**Hand-over after the visit to a gearbox builder**

The customer builds feed drives for small machine tools and wants a compact brushless servo motor with a gearbox pinion on its shaft. Some motors will also go out bare, to drive couplings. We expect 5,000 a year at a middle price.

**Duty**
- 1.5 Nm continuous, 6 Nm peak for acceleration, 2,000 rpm, both directions, smooth at creeping feed.
- Shaft end: 300 N radial at its tip, 100 N axial towards the motor.
- Machine hall at up to 40 °C, coolant splashes, IP64, no cooling air.

**Gearbox and machine**
- Flange IEC FF100: 80 mm spigot, four 7 mm holes on a 100 mm circle, M6 cap screws put in from the motor side.
- Plain standard shaft end, 14 x 30 mm.
- Pinion: module 0.6, 12 teeth, profile shift +0.3, 18 mm long, tip 76 mm ahead of the flange. It is the sun of a planetary stage, so its tooth forces balance.
- The gearbox's oil seal runs on a 30 mm diameter, 48 mm ahead of the flange. The bell is 50 mm clear inside.
- The pinion must go on and off on site with hand tools.

**Amplifier (existing)**
- 210 V DC link, square current blocks through two phases at a time, 2.5 A continuous and 10 A peak.
- It expects three position signals 120 electrical degrees apart on a 15 V supply, a three-phase tachogenerator voltage of about 20 V at 2,000 rpm, and winding thermistors.
- Two M23 x 1 cable plugs, six-way power and twelve-way signal, arrive over the top from the gearbox side.

**Limits**
- 210 mm behind the flange, 105 mm wide, 140 mm high with connectors.
- 5.5 kg with the pinion fitted.
- A worn shaft seal must be changed without opening the motor.

The designer's answer:

**Design decisions**

**1. The amplifier fixes the winding.** Both current limits ask for at least 0.6 Nm/A (1.5/2.5 and 6/10). The 210 V link sets the ceiling, because 2,000 rpm is 209 rad/s. I choose 0.65 Nm/A:
- 1.5 Nm takes 2.31 A and 6 Nm takes 9.2 A.
- 2,000 rpm induces 0.65 x 209 = 136 V.

The stator has 18 slots and the rotor six poles. Nine full-pitch coils of 60 turns of 0.67 mm wire put 180 turns in each phase. At 6 Nm and full speed the hot winding needs 136 + 2 x 2.9 x 9.2 = 189 V, which leaves 21 V for inductance. Coils of 65 turns of 0.63 mm wire would need 147 + 2 x 3.5 x 8.6 = 207 V and leave only 3 V.

**2. The torque has to fit in 210 mm.** Ferrite magnets are cheaper, but on the rotor's surface their gap field cannot exceed their remanence of about 0.4 T. At 0.72 T the stack is 60 mm long. Ferrite would need at least 60 x 0.72/0.4 = 108 mm, and the motor would grow from 190 to 238 mm. I use samarium cobalt segments 3 mm thick. With 0.9 T remanence and 0.7 mm from magnet to stator they give about 0.9 x 3/3.7 = 0.73 T, a little less with the slot openings counted. Two layers of glass tape hold the magnets and leave 0.4 mm of running clearance.

**3. Creeping feed needs low cogging.** With 18 slots and six poles, cogging repeats every 20°. Skewed stator slots would cure it, but would twist every liner and wedge. Instead the magnets sit in four rings, each 5° on from the last, which cancels the first three orders. One rotor sheet with four keyways serves all four packs: each pack goes on the same key by a different keyway.

**4. No fan carries the heat away.** A phase has about 2.9 ohms when hot, so the copper loses 2 x 2.9 x 2.31² = 31 W. Iron loss is estimated at 15 W and the winding's rise at 66 K. The stator is therefore shrunk into an aluminium housing with 0.1 mm of interference. Warming by 60 K takes back 11 x 10⁻⁶ x 60 x 78 = 0.05 mm, so half the grip remains. Three thermistors, one for each phase, lie in the rear winding head and trip at 130 °C, 24 K above the estimated 106 °C. The slot liners are polyester, good for about 130 °C in long service. A 150 °C trip would guard against burn-out, not slow ageing, and a lasting overload could so wear out what keeps 210 V off the housing.

**5. The body has to be light and pass the screws.**
- A cast-iron housing of this shape (0.30 dm³) would weigh 2.1 kg against 0.8 kg, and take the motor to 5.8 kg.
- A one-piece die-cast pot would need draft: 1° over 120 mm is 2.1 mm of wall on each side.
- So the housing is a sawn 6063 extrusion between two A380 die-cast shields, with channels for the long bolts already in the profile.

The section is 92 mm square. Its corners are recessed to 30.2 mm from the axis, so the 10 mm heads of the M6 screws pass. Four M4 x 150 bolts tie the body together.

**6. The shaft carries 300 N out at its tip.** The bearing centres lie 16 and 143 mm behind the flange.
- Rear bearing: 300 x 46/127 = 109 N. Front bearing: 409 N.
- A 6203 in front, rated at about 9.5 kN, has a basic life above 80,000 h at 2,000 rpm with the axial load added. Grease and seal will wear out first.
- The 6203 is fixed by a circlip and a screwed retainer. The 6201 behind slides against a 90 N wave spring, so the housing can grow with heat.
- The C45 shaft is most stressed at the 14 mm shoulder: 300 N x 30 mm over 269 mm³ is 33 MPa in bending, with 11 MPa of torsion at 6 Nm. Both are before the notch effect. Even a factor of 4, for a sharp corner or the circlip groove, gives 4 x 33 = 132 MPa of reversed bending, and C45 bears about 250 MPa.

**7. Two kinds of feedback share one chamber.** One hub on the shaft's tail carries two six-pole magnet rings. The radial ring turns inside a small 18-slot tachogenerator. The axial ring faces three Hall latches on a board. A 1 mm steel plate between them screens the latches from the generator. Grooved pins clock hub, magnets and generator stack. The generator's carrier can turn 2° each way under three clamps, to set the commutation.

**8. The pinion comes off with a spanner.** Teeth cut on the shaft would spoil the standard end. A keyed hub needs a keyway, and the shaft end has to stay plain. I use a hollow hub with 0.02 mm of play on the shaft, squeezed by a 41 mm shrink disc with three M5 screws. At 4 Nm a screw pulls about 4 kN, and the 10° cones turn that into an estimated 65 Nm of grip. The hub carries a hardened 30 mm collar for the gearbox's seal. A bronze washer lies behind the teeth. The case-hardened pinion is weakest at its 6.06 mm root circle: 6 Nm gives 137 MPa of torsion, before the notch effect. Whether core and teeth last under reversing peaks must still be worked out, with the number of planets from the gearbox builder.

**9. Cables arrive from the front.** Two bought angled M23 receptacles stand on the rear shield and face forward. The power leads run unbroken from the winding to their contacts, with a spare loop for fitting. Earth has its own lug on a bare boss. The connector feet stand on bare metal, and serrated washers earth the cover.

**10. Splashes are stopped at each joint.** There are O-rings at both ends of the housing and under each connector, a gasket under the cover, and sealing washers under the retainer screws. The shaft seal sits ahead of the front bearing in a bore that opens forward, so it can be changed from outside.

**Making, at 5,000 a year**
- Shields and cover: die cast in A380; the shields are then turned where they locate.
- Housing: extruded, sawn, bored from both ends, drilled.
- Stator and tachogenerator sheets: stamped from 0.5 mm M400-50A. Rotor sheets: stamped from 1 mm DC01, as their flux is steady.
- Retainer, magnetic shield, thrust washer and rating plate: stamped.
- Shaft, hubs, collar, clamp parts, balance rings and feedback carrier: turned; the fits of shaft, adapter hub and collar are then ground.
- Long bolts: headed and thread-rolled. Gasket and slot liners: die cut. Slot wedges and magnet sleeve: sawn to length. Board: etched and populated.
- Pinion: hobbed and case hardened.
- Bought: bearings, seals, magnets, wire, connectors, screws and pins.

**Assembly**
1. Bond the stator pack, line the slots, wind, wedge, lace and impregnate.
2. Warm the housing to 200 °C and slide the stator in from the front; a pin guides it before the seat grips.
3. Build the rotor: ring, key, four packs, ring, magnets, tape. Balance it.
4. Slip on the retainer, then fit bearings, circlips and front shield. Tighten the retainer from outside.
5. Guide the rotor in, thread the leads through the rear shield, close it and tighten the long bolts.
6. Fit the feedback unit, earth lug, magnetic shield and board.
7. Fit the signal connector, then the power connector.
8. Plug in, trim the commutation and close the cover.
9. Slide the adapter on and tighten its screws in turn.

**Check against the brief**

| Target | Verdict |
|---|---|
| 1.5 Nm continuous at 40 °C | To be tested; winding estimated at 106 °C |
| 6 Nm peak | Missed at 2,000 rpm; 9.2 A calculated below that, to be tested with the pinion's press fit in its hub |
| 2,000 rpm on 210 V | Met at rated load by calculation: 136 + 2 x 2.9 x 2.31 = 149 V |
| 2.5 A and 10 A | Not shown yet: 2.31 and 9.2 A leave only 8% on an estimated field, and iron loss adds 15/209 = 0.07 Nm of drag. The Nm/A must be measured hot, and turns or stack changed if it falls short |
| Smooth creeping feed | To be tested |
| 300 N radial, 100 N axial | Met by calculation |
| Flange, shaft end, pinion, seal track, M23 plugs | Met: 80 mm spigot, four 7 mm holes on 100 mm; 14 x 30 mm; module 0.6, 12 teeth, +0.3, 18 mm long, tip at 76 mm; 30 mm track from 39.8 to 54.8 mm ahead; six and twelve ways |
| 50 mm bell | Met: 41 mm |
| Pinion off with hand tools | Met: a spanner slackens three screws, and the cones let go, as tan 10° = 0.18 exceeds their friction of about 0.1 with MoS2 paste |
| Position signals | Latches sit 120 electrical degrees apart; switching to be tested |
| Tachogenerator 20 V | To be tested |
| Thermistors | Met: three, for 130 °C |
| 210 x 105 x 140 mm | Met: 190 x 94 x 123 mm |
| 5.5 kg | Met: 4.47 kg |
| IP64 | To be tested |
| Seal changed from outside | Met, with the adapter off |
| Middle price | Not costed |

**Trade-offs I accept, and points still open**

- This winding doesn't hold 6 Nm right up to 2,000 rpm. The current stays steady while it passes from phase to phase only if the link exceeds four times a phase's voltage. At full speed that is 4 x 136/2 = 272 V, so the torque dips at each change. Still fewer turns don't cure it: 0.6 Nm/A, the least that 10 A allow, would ask for 4 x 125/2 = 250 V. A test must show up to what speed 6 Nm holds, and the customer must agree to that speed.
- The cover's screw bosses stand on the gasket. More than 1.2 Nm on the screws would dish the cover, and they are tightened to just that. This stays open: the torque must come down, or the bosses must bear on metal.
- The seal lip runs on ground but unhardened steel. DIN 3760 asks for at least 45 HRC, so the shaft's 17 mm track must be hardened before release.
- The signal connector's set screw can be reached only with the power connector off.

design.py (build123d, millimetres) builds the pieces and their assembly, and ends with product, the parts list, where each made piece names the folder of its shop programs. Its other words: bodies: what moves as one, the first standing still; joins: how the copies of a body hold; joints: a tree, each at 0 in the pose drawn; cables: drawn only; order: each copy with the way it comes from, and how far; show: about six seconds of the product at work; stands: false if it is held, hung or bolted down; mounted: what a wall, door or bench holds; in_place: wound, tied or threaded where it sits; carries: the load of its use; yearly: how many are made in a year; spec: the ratings, loads, sizes and flows of such a product; drives: what moves each axis. Part 1 of 3:

FILE: design.py
"""Permanent magnet servo motor, frame 48, with tachogenerator, Hall switches and a gearbox pinion on its shaft."""
from functools import cache
from math import acos, cos, degrees, hypot, radians, sin, tan

from build123d import *


# Round pieces have their axis on z, which points to the rear of the motor; their y is up.
# Stations (_AT) are measured from the flange face. Turned outlines are lists of (diameter, z).

# ---- Body
SQUARE = 92
AXIS_HEIGHT = SQUARE / 2
RECESS = 30.2  # from the axis to the walls of the four corner recesses, which pass the heads of M6 mounting screws
EDGE_R, RECESS_R = 4, 4.5
FRONT_L, HOUSING_L, REAR_L, COVER_L = 26, 120, 35, 9
HOUSING_AT = FRONT_L
REAR_AT = HOUSING_AT + HOUSING_L
COVER_AT = REAR_AT + REAR_L
STOCK = 0.6  # on the machined faces of castings
FRONT_DRAFT, REAR_DRAFT, COVER_DRAFT = 1, 0.75, 1.5
SLIP = 0.03  # play of pilots, off the shaft
PRESS = 0.02  # interference of pressed seats
PIN_PRESS, RUBBER_PRESS = 0.03, 0.2  # the same for dowels in aluminium and for rubber
BOND = 0.04  # play of bonded seats
INDEX_D, INDEX_L, INDEX_PLAY, INDEX_PRESS = 2, 6, 0.05, 0.04  # the grooved pins that clock the feedback unit

# Flange IEC 60072 FF100, shaft end DIN 748 14 x 30
FLANGE_T, FLANGE_R = 8, 6
SPIGOT_D, SPIGOT_H, SPIGOT_BORE = 80, 3, 75
MOUNT_PCD, MOUNT_D = 100, 7
END_D, END_L = 14, 30

# Both ends of the housing take a pilot lip and an O-ring
PILOT_D, PILOT_L, PILOT_BORE = 79, 6, 75
BODY_CORD, BODY_GROOVE_D, BODY_GROOVE_W = 1.5, 81.3, 2.2
TIE_X, TIE_Y, TIE_L, TIE_SEAT = 40.5, 25, 150, 4.5  # four long M4 bolts
TIE_SHANK_D, TIE_THREAD_L, TIE_HEAD_D, TIE_HEAD_H, TIE_KEY, TIE_SOCKET_L = 3.55, 20, 7, 4, 3, 2.2
CHANNEL_D, DOWEL_CHANNEL_D, DOWEL_D, DOWEL_L, DOWEL_PLAY = 5, 4, 5, 10, 0.1  # a dowel in a spare channel clocks each shield
M4_CLEAR, M4_HEAD_BORE, M5_CLEAR = 4.5, 8, 5.5

# The cover sits on a flat gasket, and four tongues locate it in the rear shield
CHAMBER_WALL, PAD_WALL, BOSS_R, CHAMBER_DRAFT = 4, 7.2, 4, 1.5
COVER_X, COVER_SEAT, COVER_BORE, COVER_WALL, COVER_SIDE = 27.2, 4, 8, 2.5, 4.5
TONGUE_T, TONGUE_W, TONGUE_H = 2.6, 20, 2
GASKET_T, GASKET_GAP, GASKET_RIM, GASKET_PLAY, GASKET_HOLE_D = 2, 1.6, 1, 0.3, 4.2
NOTCH_W, NOTCH_L, NOTCH_X, NOTCH_Y = 6, 6.5, 46.5, 21.5  # levers the cover off
PLATE_L, PLATE_H, PLATE_T, PLATE_R, PLATE_HOLE_D = 73, 26, 0.5, 0.5, 2.3
PLATE_AT, PLATE_Y, PIN_PITCH, PIN_D, PIN_L, PIN_HOLE_L = 65.5, 12.5, 64.5, 2, 5, 5.5

# ---- Bearings: bore, outside, width, outside of the inner ring, bore of the seals, size of the balls
FRONT_BEARING = (17, 40, 12, 24.4, 24.9, 6.75)  # 6203, fixed
REAR_BEARING = (12, 32, 10, 18.4, 19, 6)  # 6201, floating
FRONT_BEARING_AT, REAR_BEARING_AT = 10, 138
RETAINER_AT = FRONT_BEARING_AT + FRONT_BEARING[2]
SPRING_AT = REAR_BEARING_AT + REAR_BEARING[2]
RETAINER_D, RETAINER_BORE, RETAINER_T, RETAINER_PCD, RETAINER_SEAT = 58, 35, 4, 48, 7
HUB_FACE_AT = RETAINER_AT - 0.2  # the retainer bears on the outer ring alone
SEALING_D, SEALING_T, SEALING_SEAT_D = 8, 1, 8.5  # soft washers seal the retainer's screws
LOCK_WASHER_T, CONTACT_WASHER_D = 0.5, 7
PLATEAU_AT, SEAL_D, SEAL_W, NOSE_BORE = 1, 28, 6, 24  # the shaft seal is changed from outside
SPRING_FITTED, SPRING_T, SPRING_D, SPRING_BORE = 2, 0.4, 31.4, 24.6
CLIP_T, CLIP_GROOVE_W, FRONT_GROOVE_D, REAR_GROOVE_D = 1, 1.1, 16.2, 11.5  # DIN 471

# ---- Active part
POLES, SLOTS = 6, 18
COILS, SLOT_PITCH = SLOTS // 2, 360 / SLOTS
STATOR_D, STATOR_BORE, STACK_L, STACK_AT, SHEET_T = 78, 46, 60, 54, 0.5
SHRINK = 0.1  # stator in the housing; half of it is left at rated heat
# A pin under the rating plate stands ahead of the stator's seat, and guides the stack by its notch before the seat grips
KEY_D, KEY_L, KEY_X, KEY_Y, KEY_AT, KEY_PLAY = 3, 8, -37.1, 6.8, STACK_AT + 2, 0.3
GRIP_AT = STACK_AT + 5  # where the seat begins
KEY_NOTCH = [(x, KEY_Y + side * (KEY_D + KEY_PLAY) / 2) for x, side in ((KEY_X + 0.3, 1), (-39.2, 1), (-39.2, -1), (KEY_X + 0.3, -1))]
EXTRUDED_BORE = 77
STATOR_SLOT = (30.5, 3.5, 24, 2.2)  # centre and radius of its round bottom, radius of its shoulder, opening
LINER_T, WEDGE_T, WEDGE_LAP, WEDGE_R, CUFF = 0.25, 0.5, 2.6, 0.3, 3  # the wedge is a U that laps the liner
STATOR_HEAD = (CUFF, 6, 10, 34.3, 29.3, 4.7)  # straight, bent and arched height, outer and inner layer, width
ARCH_PAST, ARCH_LEAVE, ARCH_ARRIVE = 4.5, 24, 35  # degrees: an end turn's overrun, and where it crosses to the inner layer
ARCH_Z, PAPER_T, LACE_T, LACE_W, LACE_ANGLE = STACK_L / 2 + sum(STATOR_HEAD[:2]), 0.3, 0.3, 1.5, SLOT_PITCH / 2
HEAD_AT = STACK_AT + STACK_L + sum(STATOR_HEAD[:3])
CORE_SEAT_D, CORE_PRESS = 20, 0.03  # the balance rings are tight on the core's seat
CORE_D, CORE_BORE, CORE_SHEET_T, CORE_HOLE_D, CORE_HOLE_PCD = 38.6, CORE_SEAT_D + CORE_PRESS + BOND, 1, 5, 29
RIB_W, RIB_H = 1.8, 1  # ribs of the core between the magnet rows
MAGNET_T, MAGNET_ARC, MAGNET_RINGS = 3, 54, 4
SKEW = SLOT_PITCH / MAGNET_RINGS  # from ring to ring: the four rings share out one period of the cogging
RING_TURNS = [SKEW * (k - (MAGNET_RINGS - 1) / 2) + 360 / POLES * p for k, p in enumerate((1, 0, 4, 3))]  # each ring has a keyway of its own
INDEX_ANGLE = 90  # the core's key and the feedback unit's pins lie midway between two poles
CORE_KEY_W, CORE_KEY_L, CORE_KEY_SEAT, CORE_KEYWAY_H = 4, 45, 2.5, 1.8  # parallel key DIN 6885 A
MAGNET_PITCH, MAGNET_GAP, ROTOR_D = STACK_L / MAGNET_RINGS, 0.4, CORE_D + 2 * MAGNET_T
MAGNET_L = MAGNET_PITCH - MAGNET_GAP
BANDAGE_T, BANDAGE_LAP, BALANCE_T = 0.3, 2, 4
COLLAR_SHAFT_D, TAIL_D, TAIL_AT, TAIL_L = 23, 9, 152, 18
CENTRE_TAP_L, TAIL_TAP_L, END_CENTRE_D, TAIL_CENTRE_D = 12.5, 11, 7, 5
TAIL_PIN_Z, TAIL_PIN_OUT = 2, 1.4  # this pin drives the feedback hub, and is low enough for the bearing to pass

# ---- Feedback unit
FLOOR_Z, FLOOR_T = 7.5, 5  # in the rear shield
CARRIER_AT, CARRIER_L, CARRIER_D, CARRIER_RIM_D, CARRIER_RIM_T = 152.5, 20, 55, 58, 2.5
TACHO_D, TACHO_BORE, TACHO_L, TACHO_AT = 46, 26, 8, 158.5
TACHO_SLOT = (17.9, 2.1, 13.8, 1.4)
TACHO_HEAD = (0.5, 1.8, 2.7, 19.4, 15.8, 3)
POWDER_T, POWDER_D = 0.2, 43  # epoxy insulation in the slots and on both ends of the stack
TACHO_PIN_R, TACHO_PIN_ANGLE, TACHO_PIN_AT = 22.2, 290, TACHO_AT + TACHO_L - 1.5  # its tip lies in a notch behind a tooth
TACHO_NOTCH = [(r, side * (INDEX_D + INDEX_PLAY) / 2) for r, side in ((TACHO_PIN_R - 0.2, -1), (TACHO_D / 2 + 0.3, -1), (TACHO_D / 2 + 0.3, 1), (TACHO_PIN_R - 0.2, 1))]
TRIM_R, TRIM_ANGLE, TRIM_D, TRIM_L = 25.4, 250, 4, 2.2  # a pin in a wider hole clocks the carrier, and leaves 2 degrees of trim each way
MAGNET_PIN_R, MAGNET_PIN_L, MAGNET_NOTCH_L = 9, 10, 1.3  # one pin through the hub's flange, 1.5 d from its rim, clocks both magnet rings
TRACK_D, TRACK_BORE, TRACK_L = 24.1, 15, 0.8 * TACHO_L
SLEEVE_D, SLEEVE_T, SLEEVE_L = 25, 0.3, 10  # drawn tube; glue fills the play round the magnet
TRACK_AT = TACHO_AT + (TACHO_L - TRACK_L) / 2
HALL_RING_D, HALL_RING_BORE, HALL_RING_T, HALL_RING_AT = 24, 14, 3, 173.5
SCREEN_AT, SCREEN_T, SCREEN_BORE, SCREEN_HOLE_D = CARRIER_AT + CARRIER_L, 1, 27, 3
SPACER_L, BOARD_D, BOARD_BORE, BOARD_T, BOARD_PCD, BOARD_HOLE_D = 4, 58, 10, 1.6, 50.5, 2.7
BOARD_AT = SCREEN_AT + SCREEN_T + SPACER_L
BOARD_ANGLES, CLAMP_ANGLES = (30, 150, 270), (90, 210, 330)
CLAMP_R, CLAMP_LIP_T, CLAMP_HEEL = 32.5, 1.5, 0.4
MOTOR_ANGLES, TACHO_ANGLES = (80, 120, 160), (140, 180, 220)  # first slots of U, V, W and of R, S, T: 120 electrical degrees apart
HALL_R, HALL_ANGLES = 10, (190, 350, 270)  # R, S, T in the same order; each switches 30 electrical degrees from its phase's zero
SOCKETS = {"Signal": (12, 5, 19, 0), "Tacho": (4, -22, 0, 90), "Thermistor": (2, 22, 0, -90)}  # ways, x, y, turn
WAY_PITCH, PLUG_BACK, PLUG_Z = 1.25, 5, 2  # JST GH
EARTH_R, EARTH_ANGLE, LUG_T, LUG_L, LUG_TURN = 33.5, 165, 0.8, 9.5, 152
EARTH_BOSS_D, EARTH_Z = 8.6, FLOOR_Z + 0.6  # the lug lies on a boss that is spot-faced and left bare
LEAD_Y, SENSOR_X, LEAD_HOLE_D = 30, 33.3, 6.5  # ways for the phase and thermistor leads through the bearing wall
THERMISTOR_ANGLES, THERMISTOR_R, BEAD = (-50, -10, 30), 32, (6, 2.6, 2.4)  # one under a coil of each phase
SHEATH_T, SHEATH_LAP = 0.5, 3  # each lies in a closed sleeve that runs on over its leads

# ---- Connectors: two angled M23 flange receptacles, each bought as elbow, barrel, insert and contacts
PAD_Y, PLUG_X, PLUG_Y, ELBOW_AT = 45.2, 14.5, 65.5, 158.5
FOOT, FOOT_T, FOOT_R, FOOT_PITCH, FOOT_HOLE_D = 25, 2, 2.5, 19.8, 2.7
COLUMN, ELBOW_H, SCALLOP_R, SCALLOP_PITCH = 24.4, 31.8, 10, 30.2
PORT_D, PORT_END_Y, FOOT_GROOVE_D, FOOT_GROOVE_W, FOOT_GROOVE_H = 15, 36, 19.5, 2, 1.2
ELBOW_BORE, ELBOW_ROOF = 16.6, 3
NECK_D, NECK_L = 21, 12  # from the elbow's middle to the barrel
FLUTE_R = 1.5  # a flute in each side of the neck lets a straight driver reach the front screws
NECK_BORE, NECK_PILOT_D, NECK_PILOT_L, NECK_STEP_L = 12.5, 17.5, 10.5, 8.3
GLAND_D, NECK_RING_D, NECK_RING_W = 16.5, 15, 1.4  # the O-ring passes clear under the set screw's hole
BARREL_AT = ELBOW_AT - NECK_L
BARREL_D, BARREL_L, BARREL_THREAD_L, BARREL_BORE = 23, 19, 9, 20  # M23 x 1 circular connector
CODING_W, CODING_H = 1.6, 0.8  # the ribs in the barrel's mouth and in the power shroud that key the cables' plugs
LOCK_Z, LOCK_D, LOCK_SINK_D, RIM_D, RIM_T = 7, 2.5, 4, 21.8, 1.8  # the barrel's set screw, and the rim of the power shroud
LOCK_L, LOCK_R, LOCK_SEAT_D = 4, 7.25, 2.6  # its length, and its seat in the neck
INSERT_AT, INSERT_T, INSERT_REAR_L, INSERT_PLAY, CRIMP_L = BARREL_AT - NECK_PILOT_L, 3, 11, 0.1, 8.5
INSERT_COLLAR_T, LIP_D, LIP_T = 1.5, 14.5, 1.2  # the insert's collar is shut in between the neck and a lip in the barrel
POWER_PIN, EARTH_PIN, SIGNAL_PIN = (2, 2.2, 5.6), (2, 2.2, 7.2), (1, 1.6, 3.5)  # pin and body diameter, pin length; earth makes first and breaks last
POWER_PIN_R, EARTH_PIN_ANGLE = 4.4, 210
BOW_L, BOW_W, BOW_T, BOW_PRESS = 8, 1.5, 0.2, 0.2  # a leaf spring, bent BOW_PRESS higher than it sits, bonds the earth contact to the shell

# ---- Gearbox input adapter
PINION_TIP_AT, PINION_L, MODULE, TEETH, SHIFT = -76, 18, 0.6, 12, 0.3
PINION_D = MODULE * (TEETH + 2 + 2 * SHIFT)
SHANK_D, SHANK_L, SHANK_PRESS = 7.5, 17, 0.04  # the teeth run on through the shank, and grip the hub like a knurl
WASHER_D, WASHER_T, WASHER_BORE = 24, 0.8, 7.7
COLLAR_AT = PINION_TIP_AT + PINION_L + WASHER_T
COLLAR_D, COLLAR_L = 30, 18
HUB_NOSE_D, HUB_BORE_L, PINION_SEAT_L = 14, 32.5, 18.5
HUB_BORE_D, HUB_PLAY = END_D + 0.03, 0.02  # 14 F7 on the standard k6 end, and the hub's play in the bush: both slide by hand
VENT_D, VENT_Z = 1.5, 26  # lets the air out from under the shaft's end
HUB_FLARE_D, HUB_NECK_D, HUB_D, HUB_SEAT_L = 19.4, 16.8, 16, 23.5
DISC_D, DISC_AT, FRONT_RING_T, RING_GAP, REAR_RING_T = 41, -21.5, 5, 1, 9
DISC_L = FRONT_RING_T + RING_GAP + REAR_RING_T
DISC_PCD, DISC_SCREWS = 29.5, ((30, 10), (150, 40), (270, 0))  # where each screw sits, and how its hexagon stands
CONE_D, CONE_ANGLE, SLIT_W = 21, 10, 1  # pasted with MoS2, the cones let go when the screws are slackened


def polar(r, angle):
    return r * cos(radians(angle)), r * sin(radians(angle))


def corners(x, y):
    return [(x, y), (-x, y), (-x, -y), (x, -y)]


def lean(length, angle):
    return length * tan(radians(angle))


TIE_HOLES = corners(TIE_X, TIE_Y)
COVER_HOLES = corners(COVER_X, COVER_X)
DOWEL = (TIE_Y, -TIE_X)
MOUNT_HOLES = [polar(MOUNT_PCD / 2, a) for a in range(45, 360, 90)]
RETAINER_HOLES = [polar(RETAINER_PCD / 2, a) for a in range(0, 360, 90)]
BOARD_HOLES = [polar(BOARD_PCD / 2, a) for a in BOARD_ANGLES]
CLAMP_HOLES = [polar(CLAMP_R, a) for a in CLAMP_ANGLES]
LEAD_HOLES = [(-PLUG_X, LEAD_Y), (SENSOR_X, 0)]
DISC_HOLES = [polar(DISC_PCD / 2, a) for a, _ in DISC_SCREWS]
FOOT_HOLES = corners(FOOT_PITCH / 2, FOOT_PITCH / 2)
NOTCHES = [(-NOTCH_X, NOTCH_Y), (NOTCH_X, -NOTCH_Y)]  # the second lies opposite
EARTH_POINT, TRIM_POINT = polar(EARTH_R, EARTH_ANGLE), polar(TRIM_R, TRIM_ANGLE)
MAGNET_PIN = polar(MAGNET_PIN_R, INDEX_ANGLE + 180)
EARTH_WAY, *POWER_PINS = [polar(POWER_PIN_R, EARTH_PIN_ANGLE + a) for a in range(0, 360, 60)]
SIGNAL_PINS = [polar(4.7, a) for a in range(10, 370, 40)] + [polar(1.8, a) for a in (90, 210, 330)]
ON_FLOOR = (Align.CENTER, Align.CENTER, Align.MIN)
HANGING = (Align.CENTER, Align.CENTER, Align.MAX)


# ---------------------------------------------------------------- Sketches
def half_section(outline, radius=0, rounded=()):
    """Half the section of a round piece; the corners whose numbers are in rounded get the radius."""
    with BuildSketch(Plane.XZ) as section:
        Polygon(*[(d / 2, z) for d, z in outline], align=None)
        for k in rounded:
            fillet(section.vertices().sort_by_distance((outline[k][0] / 2, outline[k][1], 0))[0], radius)
    return section.sketch


def ring_outline(bore, outside, length, edge):
    """A plain ring with its four edges broken."""
    return [(bore + 2 * edge, 0), (outside - 2 * edge, 0), (outside, edge), (outside, length - edge),
            (outside - 2 * edge, length), (bore + 2 * edge, length), (bore, length - edge), (bore, edge)]


def facing(z, way):
    """A sketch plane across the axis that faces the rear, or the front if way is -1."""
    return Plane((0, 0, z), x_dir=(1, 0, 0), z_dir=(0, 0, way))


def body_outline(z=0, way=1, inset=0):
    """The square with four recessed corners that runs the length of the motor."""
    with BuildSketch(facing(z, way)) as outline:
        Rectangle(SQUARE - 2 * inset, 2 * (RECESS - inset))
        Rectangle(2 * (RECESS - inset), SQUARE - 2 * inset)
        fillet([v for v in outline.vertices() if max(abs(v.X), abs(v.Y)) > RECESS + 1], EDGE_R - inset)
        fillet([v for v in outline.vertices() if abs(abs(v.X) - abs(v.Y)) < 0.01], RECESS_R + inset)
    return outline.sketch


def chamber_outline(z=0, way=1):
    """The inside of the rear shield: an even wall, thicker under the connectors, with a boss for each screw"""
    with BuildSketch(facing(z, way)) as outline:
        Rectangle(SQUARE - 2 * CHAMBER_WALL, 2 * (RECESS - CHAMBER_WALL))
        with Locations((0, way * (CHAMBER_WALL - PAD_WALL) / 2)):
            Rectangle(2 * (RECESS - CHAMBER_WALL), SQUARE - CHAMBER_WALL - PAD_WALL)
        with Locations(*TIE_HOLES, *COVER_HOLES):
            Circle(BOSS_R, mode=Mode.SUBTRACT)
        fillet(outline.vertices(), 1.6)
    return outline.sketch


def slot_half_width(slot, r, inset=0):
    """Half the width of a slot between parallel teeth, r from the axis."""
    centre, radius = slot[:2]
    return (radius - inset) / cos(radians(SLOT_PITCH / 2)) - lean(centre - r, SLOT_PITCH / 2)


def slot_shape(slot, inset=0, start=None, z=0):
    """A round-bottomed slot on +x, from its shoulder (or from start) outward."""
    centre, radius, shoulder, _ = slot
    start = start or shoulder
    dx, dy = polar(radius - inset, 90 + SLOT_PITCH / 2)
    half = slot_half_width(slot, start, inset)
    with BuildSketch(Plane.XY.offset(z)) as shape:
        with BuildLine():
            Polyline((centre + dx, dy), (start, half), (start, -half), (centre + dx, -dy))
            ThreePointArc((centre + dx, -dy), (centre + radius - inset, 0), (centre + dx, dy))
        make_face()
    return shape.sketch


def lamination_shape(outside, bore, slot):
    one = slot_shape(slot)
    with BuildSketch() as shape:
        Circle(outside / 2)
        Circle(bore / 2, mode=Mode.SUBTRACT)
        with PolarLocations(0, SLOTS):
            add(one, mode=Mode.SUBTRACT)
        with PolarLocations(slot[2], SLOTS):
            Rectangle(4, slot[3], mode=Mode.SUBTRACT)
    return shape.sketch


def arch_shape(head, z):
    """A coil's end turn seen along the axis: it starts in the outer layer and crosses to the inner one."""
    outer, inner, width = head[3:]
    span, past, leave, arrive = 360 / POLES, ARCH_PAST, ARCH_LEAVE, ARCH_ARRIVE
    with BuildSketch(Plane.XY.offset(z)) as shape:
        with BuildLine():
            for side in (width / 2, -width / 2):
                RadiusArc(polar(outer + side, -past), polar(outer + side, leave + side / 2), -(outer + side))
                Line(polar(outer + side, leave + side / 2), polar(inner + side, arrive + side / 2))
                RadiusArc(polar(inner + side, arrive + side / 2), polar(inner + side, span + past), -(inner + side))
            Line(polar(outer - width / 2, -past), polar(outer + width / 2, -past))
            Line(polar(inner - width / 2, span + past), polar(inner + width / 2, span + past))
        make_face()
        fillet(shape.vertices(), 0.4 * width)
    return shape.sketch


def pinion_shape():
    """Involute teeth of 20 degrees."""
    pitch = MODULE * TEETH / 2
    base, tip, root = pitch * cos(radians(20)), PINION_D / 2, pitch - MODULE * (1.25 - SHIFT)
    involute = lambda r: degrees(tan(acos(base / r)) - acos(base / r))
    half = lambda r: 90 / TEETH + degrees(lean(2 * SHIFT, 20) / TEETH) + involute(pitch) - involute(r)
    radii = (base, (base + tip) / 2, tip)
    with BuildSketch() as tooth:
        with BuildLine():
            for side in (1, -1):
                ThreePointArc(*[polar(r, side * half(r)) for r in radii])
            Line(polar(tip, half(tip)), polar(tip, -half(tip)))
            Polyline(polar(base, half(base)), polar(root - 0.2, half(base)), polar(root - 0.2, -half(base)), polar(base, -half(base)))
        make_face()
    with BuildSketch() as shape:
        Circle(root)
        with PolarLocations(0, TEETH):
            add(tooth.sketch)
        fillet([v for v in shape.vertices() if abs(hypot(v.X, v.Y) - root) < 0.01], 0.38 * MODULE)
    return shape.sketch


def tapped_outline(d, pitch, depth, spare=2):
    """A blind tapped hole from z = 0 down: thread, core hole and the drill's point."""
    core, floor = d - pitch, -depth - spare * pitch
    return [(0, 0), (d, 0), (d, -depth), (core, -depth), (core, floor), (0, floor - lean(core / 2, 20))]


def tapped_hole(d, pitch, depth):
    with BuildPart() as hole:
        revolve(half_section(tapped_outline(d, pitch, depth)), Axis.Z)
    return hole.part


def dowel_hole(d=DOWEL_D, depth=DOWEL_L / 2, press=PIN_PRESS):
    """Reamed from z = 0 down, with the drilled end under it."""
    reamed, drilled, floor = d - press, d - 0.2, -depth - 0.5
    with BuildPart() as hole:
        revolve(half_section([(0, 0), (reamed, 0), (reamed, -depth), (drilled, -depth), (drilled, floor), (0, floor - lean(drilled / 2, 20))]), Axis.Z)
    return hole.part


def pilot_outline(root, way):
    """A pilot lip from its tip, with the lead-in for the O-ring, to its root; way is the direction in which it stands."""
    d, tip = PILOT_D - SLIP, root + way * PILOT_L
    return [(d - 1, tip), (d, tip - way * 1.2), (d, root)]


def mouth_outline(face, way, end):
    """The bore that takes a pilot lip and clears a winding head, from the face to end; way is the direction into the piece."""
    return [(PILOT_D + 1, face), (PILOT_D, face + way * 0.8), (PILOT_D, end)]


def joint_stock(root, way):
    """What the lathe takes off a joint face and its pilot lip."""
    lip = pilot_outline(root, way)
    beyond = root + way * (PILOT_L + 2)
    return [(PILOT_BORE - 3, beyond), (PILOT_BORE - 3, lip[0][1]), *lip, (1.5 * SQUARE, root), (1.5 * SQUARE, beyond)]


def cast_lip(root, way, finished_d=PILOT_D, height=PILOT_L):
    """The section of a pilot lip as cast, standing on the cast face at root."""
    d = finished_d + 2 * STOCK
    return half_section([(d + 2, root), (d + 0.4, root), (d, root + way * height), (0, root + way * height), (0, root - way), (d + 2, root - way)], 0.7, (1,))


def cored_bore(steps):
    """The section of a stepped core with draft and round corners; each step is its finished diameter, its wide end and its narrow end."""
    outline = [(d - 2 * STOCK + side * lean(abs(wide - narrow), 1.5), z) for d, wide, narrow in steps for side, z in ((1, wide), (-1, narrow))]
    return half_section([(0, outline[0][1]), *outline, (0, outline[-1][1])], 0.6, range(2, len(outline), 2))


def lobe_pockets(z):
    """Pockets that core out the eight lobes round the front shield's pilot; the dowel's corner is cored by two pins"""
    with BuildSketch(facing(z, -1)) as pockets:
        with PolarLocations(0, 2, 0, 180):
            Rectangle(SQUARE - 2 * POCKET_WALL, 2 * (RECESS - POCKET_WALL))
        with PolarLocations(0, 2, 0, 180):
            Rectangle(SQUARE, POCKET_WEB, mode=Mode.SUBTRACT)
        Circle(POCKET_BORE / 2, mode=Mode.SUBTRACT)
        with Locations((DOWEL[0], -DOWEL[1])):
            Rectangle(DOWEL_D + 4, RECESS - 6, mode=Mode.SUBTRACT)
        fillet(pockets.vertices(), 1.3)
    return pockets.sketch


# ---------------------------------------------------------------- Body pieces
SEAL_END, NOSE_END = PLATEAU_AT + SEAL_W, FRONT_BEARING_AT - 1.5
FRONT_BORE = [(FRONT_BEARING[1] + 1, HUB_FACE_AT), (FRONT_BEARING[1], HUB_FACE_AT - 0.5), (FRONT_BEARING[1], FRONT_BEARING_AT),
              (RETAINER_BORE, FRONT_BEARING_AT), (RETAINER_BORE, NOSE_END), (NOSE_BORE, NOSE_END), (NOSE_BORE, SEAL_END)]
SEAL_BORE = [(SEAL_D + 1.2, PLATEAU_AT - 0.4), (SEAL_D, PLATEAU_AT + 0.8), (SEAL_D, SEAL_END)]
SPIGOT_OUTLINE = [(SPIGOT_D - 1, -SPIGOT_H), (SPIGOT_D, 0.5 - SPIGOT_H), (SPIGOT_D, 0)]
TRENCH_D, TRENCH_Z, WEB_T, RIB_T = 60, 11, 3.5, 2.5  # the ring recess inside the spigot and the cast wall behind it
POCKET_WALL, POCKET_WEB, POCKET_BORE, POCKET_FLOOR, DOWEL_MATE = 2.2, 15, 82.5, 7.5, (26, -34.4)


@cache
def front_shield_casting():
    lip_end, hub_end, web = FRONT_L + PILOT_L + STOCK, HUB_FACE_AT + STOCK, TRENCH_Z + WEB_T
    nose = -SPIGOT_H - STOCK
    with BuildPart() as casting:
        with BuildSketch(Plane.XY.offset(-STOCK)):
            RectangleRounded(SQUARE, SQUARE, FLANGE_R)
        extrude(amount=FLANGE_T + STOCK, taper=FRONT_DRAFT)
        extrude(body_outline(-STOCK), FRONT_L + 2 * STOCK, taper=FRONT_DRAFT)
        revolve(cast_lip(-STOCK, -1, SPIGOT_D, SPIGOT_H), Axis.Z)
        revolve(cast_lip(FRONT_L + STOCK, 1), Axis.Z)
        # Recess inside the spigot
        revolve(half_section([(0, nose), (SPIGOT_BORE, nose), (SPIGOT_BORE - 0.8, TRENCH_Z), (TRENCH_D + 1, TRENCH_Z),
                              (TRENCH_D, PLATEAU_AT), (0, PLATEAU_AT)], 1, (2, 3, 4)), Axis.Z, mode=Mode.SUBTRACT)
        # Hollow round the bearing hub
        revolve(half_section([(0, lip_end), (PILOT_BORE, lip_end), (PILOT_BORE - 1, web), (47, web), (46.2, hub_end), (0, hub_end)], 0.7, (2, 3)),
                Axis.Z, mode=Mode.SUBTRACT)
        with BuildSketch(facing(web, -1)):
            for angle in range(0, 360, 90):
                SlotArc(CenterArc((0, 0), 26, angle + 18, 54, mode=Mode.PRIVATE), 3.3)
        extrude(amount=web - PLATEAU_AT - WEB_T, taper=2.5, mode=Mode.SUBTRACT)
        # Cored screw bosses, with a rib to the wall on both sides
        with Locations(*[(x, y, web) for x, y in RETAINER_HOLES]):
            Cone(5, 4.6, hub_end - web, align=ON_FLOOR)
        for start, way, inner, outer in ((web - 1, 1, 26, 38), (TRENCH_Z + 1, -1, 29, 39)):
            with BuildSketch(facing(start, way)):
                with PolarLocations((inner + outer) / 2, 4):
                    Rectangle(outer - inner, RIB_T)
            extrude(amount=7, taper=3)
        with Locations(*[(x, y, hub_end) for x, y in RETAINER_HOLES]):
            Cone(1.6, 2, 16, align=HANGING, mode=Mode.SUBTRACT)
        # Cored bore and cored lobes
        steps = ((FRONT_BEARING[1], hub_end, FRONT_BEARING_AT + STOCK), (RETAINER_BORE, FRONT_BEARING_AT + STOCK, NOSE_END + STOCK),
                 (NOSE_BORE, NOSE_END + STOCK, SEAL_END - STOCK))
        revolve(cored_bore(steps), Axis.Z, mode=Mode.SUBTRACT)
        revolve(cored_bore([(SEAL_D, PLATEAU_AT, SEAL_END - STOCK)]), Axis.Z, mode=Mode.SUBTRACT)
        extrude(lobe_pockets(FRONT_L + STOCK), FRONT_L + STOCK - POCKET_FLOOR, taper=1.5, mode=Mode.SUBTRACT)
        with Locations(*[(x, y, FRONT_L + STOCK) for x, y in (DOWEL, DOWEL_MATE)]):
            Cone(1.65, 2.15, FRONT_L + STOCK - POCKET_FLOOR, align=HANGING, mode=Mode.SUBTRACT)
    return casting.part


def make_front_shield():
    with BuildPart() as shield:
        add(front_shield_casting())
        revolve(half_section(joint_stock(FRONT_L, 1)), Axis.Z, mode=Mode.SUBTRACT)
        revolve(half_section([(0, FRONT_L), (RETAINER_D + 2, FRONT_L), (RETAINER_D + 2, HUB_FACE_AT), *FRONT_BORE, *SEAL_BORE[::-1],
                              (0, SEAL_BORE[0][1])]), Axis.Z, mode=Mode.SUBTRACT)
        revolve(half_section([(0, -2 * SPIGOT_H), (0, -SPIGOT_H), *SPIGOT_OUTLINE, (1.5 * SQUARE, 0), (1.5 * SQUARE, -2 * SPIGOT_H)]), Axis.Z, mode=Mode.SUBTRACT)
        with Locations(*MOUNT_HOLES):
            Cylinder(MOUNT_D / 2, FLANGE_T + 1, align=ON_FLOOR, mode=Mode.SUBTRACT)
        for holes, d, seat in ((TIE_HOLES, M4_HEAD_BORE, TIE_SEAT), (RETAINER_HOLES, SEALING_SEAT_D, RETAINER_SEAT)):
            with Locations(*holes):
                Cylinder(M4_CLEAR / 2, FRONT_L, align=ON_FLOOR, mode=Mode.SUBTRACT)
                Cylinder(d / 2, seat, align=ON_FLOOR, mode=Mode.SUBTRACT)
        with Locations((*DOWEL, FRONT_L)):
            add(dowel_hole(), mode=Mode.SUBTRACT)
    return shield.part


GRIP_Z, SHOULDER_Z = GRIP_AT - HOUSING_AT, STACK_AT + STACK_L - HOUSING_AT
HOUSING_FRONT_BORE = [*mouth_outline(0, 1, GRIP_Z - 1.5), (STATOR_D, GRIP_Z), (STATOR_D, SHOULDER_Z), (EXTRUDED_BORE, SHOULDER_Z)]
HOUSING_REAR_BORE = [*mouth_outline(HOUSING_L, -1, SHOULDER_Z + 4), (EXTRUDED_BORE, SHOULDER_Z + 4)]
CHANNELS = {place: DOWEL_CHANNEL_D if place == DOWEL else CHANNEL_D for place in TIE_HOLES + corners(TIE_Y, TIE_X)}
BODY_GROOVES, DOWEL_HOLE_L = (PILOT_L / 2, HOUSING_L - PILOT_L / 2), DOWEL_L / 2 + 1
PIN_STATIONS = (PLATE_AT - PIN_PITCH / 2, PLATE_AT + PIN_PITCH / 2)


def make_housing():
    with BuildPart() as housing:
        extrude(body_outline(), HOUSING_L)
        revolve(half_section([(0, 0), *HOUSING_FRONT_BORE, *HOUSING_REAR_BORE[::-1], (0, HOUSING_L)]), Axis.Z, mode=Mode.SUBTRACT)
        for place, d in CHANNELS.items():
            with Locations(place):
                Cylinder(d / 2, HOUSING_L, align=ON_FLOOR, mode=Mode.SUBTRACT)
        with Locations(*[(0, 0, z - BODY_GROOVE_W / 2) for z in BODY_GROOVES]):
            add(plain_ring(PILOT_D - 1, BODY_GROOVE_D, BODY_GROOVE_W), mode=Mode.SUBTRACT)
        with Locations(Location((*DOWEL, 0), (180, 0, 0)), Location((*DOWEL, HOUSING_L))):
            Cylinder((DOWEL_D + DOWEL_PLAY) / 2, DOWEL_HOLE_L, align=HANGING, mode=Mode.SUBTRACT)
        with Locations((*DOWEL, DOWEL_HOLE_L), Location((*DOWEL, HOUSING_L - DOWEL_HOLE_L), (180, 0, 0))):
            Cone((DOWEL_D + DOWEL_PLAY) / 2, 0, lean((DOWEL_D + DOWEL_PLAY) / 2, 31), align=ON_FLOOR, mode=Mode.SUBTRACT)
        with Locations(Location((-SQUARE / 2, KEY_Y, KEY_AT - HOUSING_AT), (0, 90, 0))):
            Cylinder((KEY_D - PIN_PRESS) / 2, SQUARE / 4, align=ON_FLOOR, mode=Mode.SUBTRACT)
        with Locations(*[Location((-SQUARE / 2, PLATE_Y, z - HOUSING_AT), (0, 90, 0)) for z in PIN_STATIONS]):
            Cylinder(PIN_D / 2, PIN_HOLE_L, align=ON_FLOOR, mode=Mode.SUBTRACT)
    return housing.part


HUB_Z, SPRING_FLOOR_Z, RECESS_Z = REAR_BEARING_AT - REAR_AT, SPRING_AT + SPRING_FITTED - REAR_AT, CARRIER_AT - REAR_AT
WALL_BORE = 24
REAR_SEAT = [(REAR_BEARING[1] + 1, HUB_Z), (REAR_BEARING[1], HUB_Z + 0.9), (REAR_BEARING[1], SPRING_FLOOR_Z),
             (WALL_BORE, SPRING_FLOOR_Z), (WALL_BORE, FLOOR_Z + 1)]
PORTS = [(x, ELBOW_AT - REAR_AT) for x in (-PLUG_X, PLUG_X)]  # x and z on the top face
PAD_HOLES = [(x + dx, z + dz) for x, z in PORTS for dx, dz in FOOT_HOLES]
PAD_L = PORTS[0][1] + FOOT / 2 + 0.2
TIE_TAP_L, COVER_TAP_L, PAD_TAP_L = 10.5, 9, 4.8


@cache
def rear_shield_casting():
    end, lip_end, hub_end, web = REAR_L + STOCK, -PILOT_L - STOCK, HUB_Z - STOCK, FLOOR_Z - FLOOR_T
    with BuildPart() as casting:
        extrude(body_outline(end, -1), REAR_L + 2 * STOCK, taper=REAR_DRAFT)
        revolve(cast_lip(-STOCK, -1), Axis.Z)
        # Feedback chamber, bearing wall and bearing hub
        extrude(chamber_outline(end, -1), end - FLOOR_Z, taper=CHAMBER_DRAFT, mode=Mode.SUBTRACT)
        fillet(casting.edges().filter_by_position(Axis.Z, FLOOR_Z - 0.01, FLOOR_Z + 0.01), 0.6)
        revolve(half_section([(0, lip_end), (PILOT_BORE, lip_end), (PILOT_BORE - 0.8, web), (0, web)], 1, (2,)), Axis.Z, mode=Mode.SUBTRACT)
        revolve(half_section([(0, hub_end), (39, hub_end), (40, web), (44, web), (44, web + 1), (0, web + 1)], 1.5, (2,)), Axis.Z)
        steps = ((REAR_BEARING[1], hub_end, SPRING_FLOOR_Z - STOCK), (WALL_BORE, SPRING_FLOOR_Z - STOCK, RECESS_Z + STOCK))
        revolve(cored_bore(steps), Axis.Z, mode=Mode.SUBTRACT)
        revolve(cored_bore([(CARRIER_RIM_D, FLOOR_Z, RECESS_Z + STOCK)]), Axis.Z, mode=Mode.SUBTRACT)
        with Locations((*EARTH_POINT, FLOOR_Z)):
            Cone(EARTH_BOSS_D / 2, EARTH_BOSS_D / 2 - 0.2, EARTH_Z + STOCK - FLOOR_Z, align=ON_FLOOR)
        # Cored leads of the tapped holes
        with Locations(*[(x, y, end) for x, y in COVER_HOLES]):
            Cone(1.27, 1.5, 8.5, align=HANGING, mode=Mode.SUBTRACT)
        with Locations(*[(x, y, -STOCK) for x, y in TIE_HOLES]):
            Cone(1.5, 1.3, 7, align=ON_FLOOR, mode=Mode.SUBTRACT)
    return casting.part


def make_rear_shield():
    with BuildPart() as shield:
        add(rear_shield_casting())
        revolve(half_section(joint_stock(0, -1)), Axis.Z, mode=Mode.SUBTRACT)
        revolve(half_section([(0, HUB_Z - 1), (44, HUB_Z - 1), (44, HUB_Z), *REAR_SEAT, (0, FLOOR_Z + 1)]), Axis.Z, mode=Mode.SUBTRACT)
        revolve(half_section([(0, REAR_L + 1), (1.5 * SQUARE, REAR_L + 1), (1.5 * SQUARE, REAR_L), (CARRIER_RIM_D, REAR_L),
                              (CARRIER_RIM_D, RECESS_Z), (0, RECESS_Z)]), Axis.Z, mode=Mode.SUBTRACT)
        # Pad with the ports, O-ring grooves and screw holes of both connectors
        with Locations((0, PAD_Y, PAD_L)):
            Box(SQUARE, 2, REAR_L, align=(Align.CENTER, Align.MIN, Align.MAX), mode=Mode.SUBTRACT)
        with Locations(*[Location((x, PAD_Y, z), (-90, 0, 0)) for x, z in PORTS]):
            Cylinder(PORT_D / 2, PAD_Y - PORT_END_Y, align=HANGING, mode=Mode.SUBTRACT)
            add(plain_ring(FOOT_GROOVE_D - FOOT_GROOVE_W, FOOT_GROOVE_D + FOOT_GROOVE_W, -FOOT_GROOVE_H), mode=Mode.SUBTRACT)
        with Locations(*[Location((x, PAD_Y, z), (-90, 0, 0)) for x, z in PAD_HOLES]):
            add(tapped_hole(2.5, 0.45, PAD_TAP_L), mode=Mode.SUBTRACT)
        # Long screws, cover screws and dowel
        with Locations(*[Location((x, y, 0), (180, 0, 0)) for x, y in TIE_HOLES]):
            add(tapped_hole(4, 0.7, TIE_TAP_L), mode=Mode.SUBTRACT)
        with Locations(*[(x, y, REAR_L) for x, y in COVER_HOLES]):
            add(tapped_hole(4, 0.7, COVER_TAP_L), mode=Mode.SUBTRACT)
        with Locations(Location((*DOWEL, 0), (180, 0, 0))):
            add(dowel_hole(), mode=Mode.SUBTRACT)
        with Locations((*EARTH_POINT, EARTH_Z)):  # spot face of the earth lug
            Cylinder(EARTH_BOSS_D / 2, 2 * STOCK, align=ON_FLOOR, mode=Mode.SUBTRACT)
        # Through the bearing wall: clamps, earth screw, the carrier's pin, phase leads and thermistor leads
        for holes, d in ((CLAMP_HOLES, 3), ([EARTH_POINT], 4), ([TRIM_POINT], INDEX_D), (LEAD_HOLES, LEAD_HOLE_D)):
            with Locations(*holes):
                Cylinder(d / 2, FLOOR_Z + 2, align=ON_FLOOR, mode=Mode.SUBTRACT)
    return shield.part


@cache
def rear_cover_casting():
    floor, depth = COVER_L - COVER_WALL, COVER_L - COVER_SEAT
    with BuildPart() as counterbore:
        revolve(half_section([(0, 0), (COVER_BORE, 0), (COVER_BORE + 0.5, depth), (0, depth)], 0.5, (1,)), Axis.Z)
    with BuildPart() as casting:
        extrude(body_outline(), COVER_L, taper=COVER_DRAFT)
        fillet(casting.edges().group_by(Axis.Z)[-1], 1)
        # Bed of the gasket, hollow, screw bosses and four locating tongues
        extrude(body_outline(inset=GASKET_RIM), GASKET_GAP, taper=5, mode=Mode.SUBTRACT)
        with BuildSketch(facing(GASKET_GAP, 1)):
            with PolarLocations(0, 2, 0, 180):
                RectangleRounded(SQUARE - 2 * COVER_SIDE, 2 * (RECESS - COVER_SIDE), 2)
        extrude(amount=floor - GASKET_GAP, taper=3, mode=Mode.SUBTRACT)
        fillet(casting.edges().filter_by_position(Axis.Z, floor - 0.01, floor + 0.01), 0.8)
        with Locations(*[(x, y, GASKET_GAP) for x, y in COVER_HOLES]):
            Cone(COVER_BORE / 2 + 1.7, COVER_BORE / 2 + 2, floor - GASKET_GAP, align=ON_FLOOR)
        with BuildSketch(facing(floor, -1)):
            for angle, wall in ((0, CHAMBER_WALL), (90, CHAMBER_WALL), (180, CHAMBER_WALL), (270, PAD_WALL)):
                with PolarLocations(SQUARE / 2 - wall - TONGUE_T / 2, 1, angle):
                    RectangleRounded(TONGUE_T, TONGUE_W, 0.8)
        extrude(amount=floor + TONGUE_H, taper=2)
        roots = casting.edges().filter_by_position(Axis.Z, floor - 0.01, floor + 0.01)
        fillet([e for e in roots if abs(e.center().X) < TONGUE_W / 2 + 0.1 and 0 < e.center().Y < SQUARE / 2 - PAD_WALL + 0.1], 0.8)
        with Locations(*[(x, y, COVER_SEAT) for x, y in COVER_HOLES]):
            add(counterbore.part, mode=Mode.SUBTRACT)
    return casting.part


def make_rear_cover():
    with BuildPart() as cover:
        add(rear_cover_casting())
        with Locations(*COVER_HOLES):
            Cylinder(M4_CLEAR / 2, COVER_SEAT, align=ON_FLOOR, mode=Mode.SUBTRACT)
        with Locations(*NOTCHES):
            Cylinder(NOTCH_W / 2, NOTCH_L, align=ON_FLOOR, mode=Mode.SUBTRACT)
    return cover.part


def gasket_shape():
    with BuildSketch() as shape:
        add(body_outline(inset=GASKET_RIM + GASKET_PLAY))
        add(chamber_outline(), mode=Mode.SUBTRACT)
        with Locations(*NOTCHES):
            Circle(NOTCH_W / 2, mode=Mode.SUBTRACT)
    return shape.sketch


def make_cover_gasket():
    with BuildPart() as gasket:
        extrude(gasket_shape(), GASKET_T)
        with Locations(*COVER_HOLES):
            Cylinder(GASKET_HOLE_D / 2, GASKET_T, align=ON_FLOOR, mode=Mode.SUBTRACT)
    return gasket.part


def make_tie_bolt():
    # Socket head on a waisted shank with a rolled M4 thread
    with BuildPart() as bolt:
        revolve(half_section([*shank_outline(4, TIE_L)[:3], (4, TIE_THREAD_L - TIE_L), (TIE_SHANK_D, TIE_THREAD_L - TIE_L), (TIE_SHANK_D, 0), (TIE_HEAD_D, 0),
                              (TIE_HEAD_D, TIE_HEAD_H - 0.4), (TIE_HEAD_D - 0.8, TIE_HEAD_H), (0, TIE_HEAD_H)]), Axis.Z)
        with BuildSketch(Plane.XY.offset(TIE_HEAD_H)):
            RegularPolygon(TIE_KEY / 2, 6, major_radius=False)
        extrude(amount=-TIE_SOCKET_L, mode=Mode.SUBTRACT)
    return bolt.part


def make_rating_plate():
    with BuildPart() as plate:
        with BuildSketch():
            RectangleRounded(PLATE_L, PLATE_H, PLATE_R)
            with GridLocations(PIN_PITCH, 0, 2, 1):
                Circle(PLATE_HOLE_D / 2, mode=Mode.SUBTRACT)
        extrude(amount=PLATE_T)
    return plate.part


def make_bearing_retainer():
    with BuildPart() as retainer:
        with BuildSketch():
            Circle(RETAINER_D / 2)
            Circle(RETAINER_BORE / 2, mode=Mode.SUBTRACT)
            with Locations(*RETAINER_HOLES):
                Circle(4 / 2, mode=Mode.SUBTRACT)
        extrude(amount=RETAINER_T)
    return retainer.part


# ---------------------------------------------------------------- Stator
def make_stator_lamination():
    with BuildPart() as sheet:
        extrude(lamination_shape(STATOR_D + SHRINK, STATOR_BORE, STATOR_SLOT), SHEET_T)
        with BuildSketch():
            Polygon(*KEY_NOTCH, align=None)
        extrude(amount=SHEET_T, mode=Mode.SUBTRACT)
    return sheet.part


WEDGE_END, LINER_L = STATOR_SLOT[2] + WEDGE_LAP, STACK_L + 2 * CUFF


def make_slot_liner():
    with BuildPart() as liner:
        extrude(slot_shape(STATOR_SLOT), LINER_L, dir=(0, 0, 1))
        extrude(slot_shape(STATOR_SLOT, LINER_T), LINER_L, dir=(0, 0, 1), mode=Mode.SUBTRACT)
    return liner.part


def make_slot_wedge():
    """Its back lies under the tooth tips, and its legs lie inside the liner."""
    with BuildPart() as wedge:
        for inset, mode in ((0, Mode.ADD), (WEDGE_T, Mode.SUBTRACT)):
            with BuildSketch() as shape:
                add(slot_shape(STATOR_SLOT, LINER_T + inset, STATOR_SLOT[2] + inset))
                fillet(shape.vertices().group_by(Axis.X)[0], WEDGE_R + WEDGE_T - inset)
            extrude(amount=LINER_L, dir=(0, 0, 1), mode=mode)
        split(bisect_by=Plane.YZ.offset(WEDGE_END), keep=Keep.BOTTOM)
    return wedge.part


def coil(slot, inset, start, length, head, lining=None):
    """One full-pitch coil about the middle of its stack: two sides in slots a pole apart, and two end turns.
    lining: the inset and start of the wider part of each side, beyond the wedge's legs."""
    straight, bent, arched, outer, inner, width = head
    top = length / 2 + straight
    with BuildPart() as winding:
        extrude(arch_shape(head, top + bent), arched, dir=(0, 0, 1))
        fillet(winding.edges().group_by(Axis.Z)[-1], 0.3 * width)
        for angle, layer in ((0, outer), (360 / POLES, inner)):
            side = Rot(0, 0, angle) * slot_shape(slot, inset, start, top)
            neck = Rot(0, 0, angle) * slot_shape((layer + 0.08 * width, 0.35 * width, layer - 0.3 * width, 0), z=top + bent)
            loft([side, neck], ruled=True)
            extrude(side, top, dir=(0, 0, -1))
            if lining:
                extrude(Rot(0, 0, angle) * slot_shape(slot, *lining, top), top, dir=(0, 0, -1))
        mirror(about=Plane.XY)
    return winding.part


def make_stator_coil():
    # The bundle of 60 turns is drawn as one body
    return coil(STATOR_SLOT, LINER_T + WEDGE_T, STATOR_SLOT[2] + WEDGE_T + WEDGE_R / 2, STACK_L, STATOR_HEAD, (LINER_T, WEDGE_END + 0.1))


def make_phase_separator():
    """A strip that covers an end turn wherever the next phase's coil lies against it."""
    arched, outer, inner, width = STATOR_HEAD[2:]
    span, arch = 360 / POLES, arch_shape(STATOR_HEAD, 0)
    with BuildPart() as strip:
        with BuildSketch():
            add(arch)
            offset(amount=PAPER_T)
            add(arch, mode=Mode.SUBTRACT)
            Polygon(polar(outer, ARCH_LEAVE), polar(outer + width / 2 - 1, ARCH_LEAVE + 1), polar(outer + width / 2, span), polar(outer, span + 10),
                    polar(inner - 1.5, span + 10), polar(inner - 1.5, span + 2), polar(inner, span), polar(inner, ARCH_ARRIVE), align=None, mode=Mode.INTERSECT)
        extrude(amount=arched, dir=(0, 0, 1))
    return strip.part


def make_lacing():
    """One tape for a winding head: a hitch round both layers at every coil, and a running stitch from hitch to hitch."""
    arched, outer, inner, width = STATOR_HEAD[2:]
    bore, outside, sweep = 2 * inner - width, 2 * outer + width, degrees(LACE_W / outer)
    with BuildPart() as hitch:
        for t, mode in ((LACE_T, Mode.ADD), (0, Mode.SUBTRACT)):
            section = half_section([(bore - 2 * t, -t), (outside + 2 * t, -t), (outside + 2 * t, arched + t), (bore - 2 * t, arched + t)], 0.3 * width + t, (2, 3))
            revolve(Rot(0, 0, -sweep / 2) * section, Axis.Z, sweep, mode=mode)
    with BuildPart() as lacing:
        with Locations((0, 0, (arched - LACE_W) / 2)):
            add(plain_ring(outside, outside + 2 * LACE_T, LACE_W))
        with PolarLocations(0, COILS):
            add(hitch.part)
    return lacing.part


def make_thermistor():
    with BuildPart() as bead:
        Box(*BEAD)
        fillet(bead.edges().filter_by(Axis.X), 0.6)
    return bead.part

def make_thermistor_sleeve():
    """Closed at +x, about the middle of the bead."""
    length, width, height = BEAD
    with BuildPart() as sleeve:
        for t, mode in ((SHEATH_T, Mode.ADD), (0, Mode.SUBTRACT)):
            with BuildSketch(Plane.YZ.offset(-length / 2 - SHEATH_LAP)):
                RectangleRounded(width + 2 * t, height + 2 * t, 0.6 + t)
            extrude(amount=length + SHEATH_LAP + t, mode=mode)
    return sleeve.part


# ---------------------------------------------------------------- Rotor
FRONT_JOURNAL, REAR_JOURNAL = FRONT_BEARING[0] + PRESS / 2, REAR_BEARING[0] + PRESS / 2  # k5
END_FIT, CORE_FIT, TAIL_FIT = END_D + PRESS / 2, CORE_SEAT_D + CORE_PRESS, TAIL_D - SLIP / 2
CORE_FROM, CORE_TO, TAIL_END = STACK_AT - BALANCE_T, STACK_AT + STACK_L + BALANCE_T, TAIL_AT + TAIL_L
SHAFT_FRONT = [(END_FIT - 2, -END_L), (END_FIT, 1 - END_L), (END_FIT, 0), (FRONT_JOURNAL - 1, 0), (FRONT_JOURNAL, 1.2),
               (FRONT_JOURNAL, RETAINER_AT), (COLLAR_SHAFT_D - 0.6, RETAINER_AT), (COLLAR_SHAFT_D, RETAINER_AT + 0.3), (COLLAR_SHAFT_D, CORE_FROM)]
SHAFT_REAR = [(TAIL_FIT - 1, TAIL_END), (TAIL_FIT, TAIL_END - 0.5), (TAIL_FIT, TAIL_AT), (REAR_JOURNAL - 0.6, TAIL_AT), (REAR_JOURNAL, TAIL_AT - 0.5),
              (REAR_JOURNAL, REAR_BEARING_AT), (16.4, REAR_BEARING_AT), (17, REAR_BEARING_AT - 0.3), (17, CORE_TO + 2), (CORE_FIT - 1, CORE_TO + 2),
              (CORE_FIT, CORE_TO + 0.5), (CORE_FIT, CORE_FROM)]
CLIP_GROOVES = ((FRONT_GROOVE_D, FRONT_BEARING_AT - CLIP_GROOVE_W), (REAR_GROOVE_D, SPRING_AT))  # diameter, front flank
CORE_KEY_AT, CORE_KEY_R = STACK_AT + STACK_L / 2, CORE_SEAT_D / 2 - CORE_KEY_SEAT
TAIL_PIN_AT, TAIL_PIN_L = TAIL_AT + TAIL_PIN_Z, INDEX_L - TAIL_PIN_OUT


def make_shaft():
    with BuildPart() as shaft:
        revolve(half_section([(0, -END_L), *SHAFT_FRONT, *SHAFT_REAR[::-1], (0, TAIL_END)]), Axis.Z)
        for d, z in CLIP_GROOVES:
            with Locations((0, 0, z)):
                add(plain_ring(d, d + 3, CLIP_GROOVE_W), mode=Mode.SUBTRACT)
        with Locations(Location((0, 0, -END_L), (180, 0, 0))):  # centre hole DIN 332 M5
            add(tapped_hole(5, 0.8, CENTRE_TAP_L), mode=Mode.SUBTRACT)
            Cone(0, END_CENTRE_D / 2, lean(END_CENTRE_D / 2, 60), align=HANGING, mode=Mode.SUBTRACT)
        with Locations((0, 0, TAIL_END)):
            add(tapped_hole(4, 0.7, TAIL_TAP_L), mode=Mode.SUBTRACT)
            Cone(0, TAIL_CENTRE_D / 2, lean(TAIL_CENTRE_D / 2, 60), align=HANGING, mode=Mode.SUBTRACT)
        # The core's key and the feedback hub's pin lie in one line
        with Locations(Rot(0, 0, INDEX_ANGLE) * Location((CORE_KEY_R, 0, CORE_KEY_AT), (0, 90, 0))):
            add(make_core_key(), mode=Mode.SUBTRACT)
        with Locations(Rot(0, 0, INDEX_ANGLE) * Location((TAIL_D / 2, 0, TAIL_PIN_AT), (0, 90, 0))):
            add(dowel_hole(INDEX_D, TAIL_PIN_L, 0), mode=Mode.SUBTRACT)
    return shaft.part


def make_core_key():
    with BuildPart() as key:
        with BuildSketch():
            SlotOverall(CORE_KEY_L, CORE_KEY_W)
        extrude(amount=CORE_KEY_W)
    return key.part


KEYWAY_ANGLES = [INDEX_ANGLE - turn for turn in RING_TURNS]
KEYWAY_W, KEYWAY_END, KEYWAY_R = CORE_KEY_W + BOND, CORE_SEAT_D / 2 + CORE_KEYWAY_H, 0.3


def make_rotor_lamination():
    with BuildPart() as sheet:
        with BuildSketch():
            Circle(CORE_D / 2)
            with PolarLocations(CORE_D / 2, POLES, 180 / POLES):
                RectangleRounded(2 * RIB_H, RIB_W, 0.5)
            Circle(CORE_BORE / 2, mode=Mode.SUBTRACT)
            with PolarLocations(CORE_HOLE_PCD / 2, POLES):
                Circle(CORE_HOLE_D / 2, mode=Mode.SUBTRACT)
            with Locations(*[Rot(0, 0, angle) for angle in KEYWAY_ANGLES]):
                RectangleRounded(KEYWAY_END, KEYWAY_W, KEYWAY_R, align=(Align.MIN, Align.CENTER), mode=Mode.SUBTRACT)
        extrude(amount=CORE_SHEET_T)
    return sheet.part


def make_magnet():
    with BuildPart() as magnet:
        section = half_section([(CORE_D + BOND, 0), (ROTOR_D, 0), (ROTOR_D, MAGNET_L), (CORE_D + BOND, MAGNET_L)])
        revolve(Rot(0, 0, -MAGNET_ARC / 2) * section, Axis.Z, MAGNET_ARC)
    return magnet.part


BALANCE_OUTLINE = ring_outline(CORE_SEAT_D, ROTOR_D, BALANCE_T, 0.4)


def make_balance_ring():
    with BuildPart() as ring:
        revolve(half_section(BALANCE_OUTLINE), Axis.Z)
    return ring.part


def make_bandage():
    return plain_ring(ROTOR_D, ROTOR_D + 2 * BANDAGE_T, STACK_L + 2 * BANDAGE_LAP)


# ---------------------------------------------------------------- Feedback unit
TRACK_SEAT_L, HALL_SEAT_Z = TRACK_AT + TRACK_L - TAIL_AT, HALL_RING_AT - TAIL_AT
FEEDBACK_HUB_L = HALL_SEAT_Z + HALL_RING_T
FEEDBACK_HUB_FRONT = [(TRACK_BORE - 1, 0), (TRACK_BORE - BOND, 0.5), (TRACK_BORE - BOND, TRACK_SEAT_L), (TRACK_D - 0.6, TRACK_SEAT_L),
                      (TRACK_D, TRACK_SEAT_L + 0.3), (TRACK_D, HALL_SEAT_Z)]
FEEDBACK_HUB_REAR = [(HALL_RING_BORE - 1, FEEDBACK_HUB_L), (HALL_RING_BORE - BOND, FEEDBACK_HUB_L - 0.5), (HALL_RING_BORE - BOND, HALL_SEAT_Z)]
FEEDBACK_HUB_BORE = [(TAIL_D + 0.6, 0), (TAIL_D, 0.3), (TAIL_D, TAIL_L + 1), (M4_CLEAR, TAIL_L + 1)]
HUB_SLOT_W, HUB_SLOT_L = INDEX_D + INDEX_PLAY, TAIL_PIN_Z + INDEX_D / 2 + 0.6
MAGNET_PIN_AT = TAIL_AT + (TRACK_SEAT_L + HALL_SEAT_Z - MAGNET_PIN_L) / 2


def make_feedback_hub():
    with BuildPart() as hub:
        revolve(half_section([*FEEDBACK_HUB_FRONT, *FEEDBACK_HUB_REAR[::-1], (M4_CLEAR, FEEDBACK_HUB_L), *FEEDBACK_HUB_BORE[::-1]]), Axis.Z)
        with Locations(Rot(0, 0, INDEX_ANGLE)):  # slot for the shaft's pin
            Box(TRACK_BORE, HUB_SLOT_W, HUB_SLOT_L, align=(Align.MIN, Align.CENTER, Align.MIN), mode=Mode.SUBTRACT)
        with Locations(MAGNET_PIN):
            Cylinder(INDEX_D / 2, FEEDBACK_HUB_L, align=ON_FLOOR, mode=Mode.SUBTRACT)
    return hub.part


def magnet_ring(bore, outside, length, notch_z):
    """The notch in its face is moulded, and the ring is magnetised by it: it lies between two poles."""
    with BuildPart() as ring:
        add(plain_ring(bore, outside, length))
        with Locations(Rot(0, 0, INDEX_ANGLE + 180) * Pos(0, 0, notch_z)):
            Box(outside, INDEX_D + INDEX_PLAY, 2 * MAGNET_NOTCH_L, align=(Align.MIN, Align.CENTER, Align.CENTER), mode=Mode.SUBTRACT)
    return ring.part


def make_tacho_magnet():
    return magnet_ring(TRACK_BORE, TRACK_D, TRACK_L, TRACK_L)


def make_magnet_sleeve():
    return plain_ring(SLEEVE_D - 2 * SLEEVE_T, SLEEVE_D, SLEEVE_L)


def make_hall_magnet():
    return magnet_ring(HALL_RING_BORE, HALL_RING_D, HALL_RING_T, 0)


CARRIER_OUTSIDE = [(CARRIER_D - 0.6, CARRIER_L), (CARRIER_D, CARRIER_L - 0.3), (CARRIER_D, CARRIER_RIM_T),
                   (CARRIER_RIM_D - SLIP, CARRIER_RIM_T), (CARRIER_RIM_D - SLIP, 0)]
CARRIER_BORE = [(TACHO_D + 0.6, CARRIER_L), (TACHO_D, CARRIER_L - 0.5), (TACHO_D, TACHO_AT - CARRIER_AT), (TACHO_D - 1.5, TACHO_AT - CARRIER_AT), (TACHO_D - 1.5, 0)]
CARRIER_TAP_L = 6.5
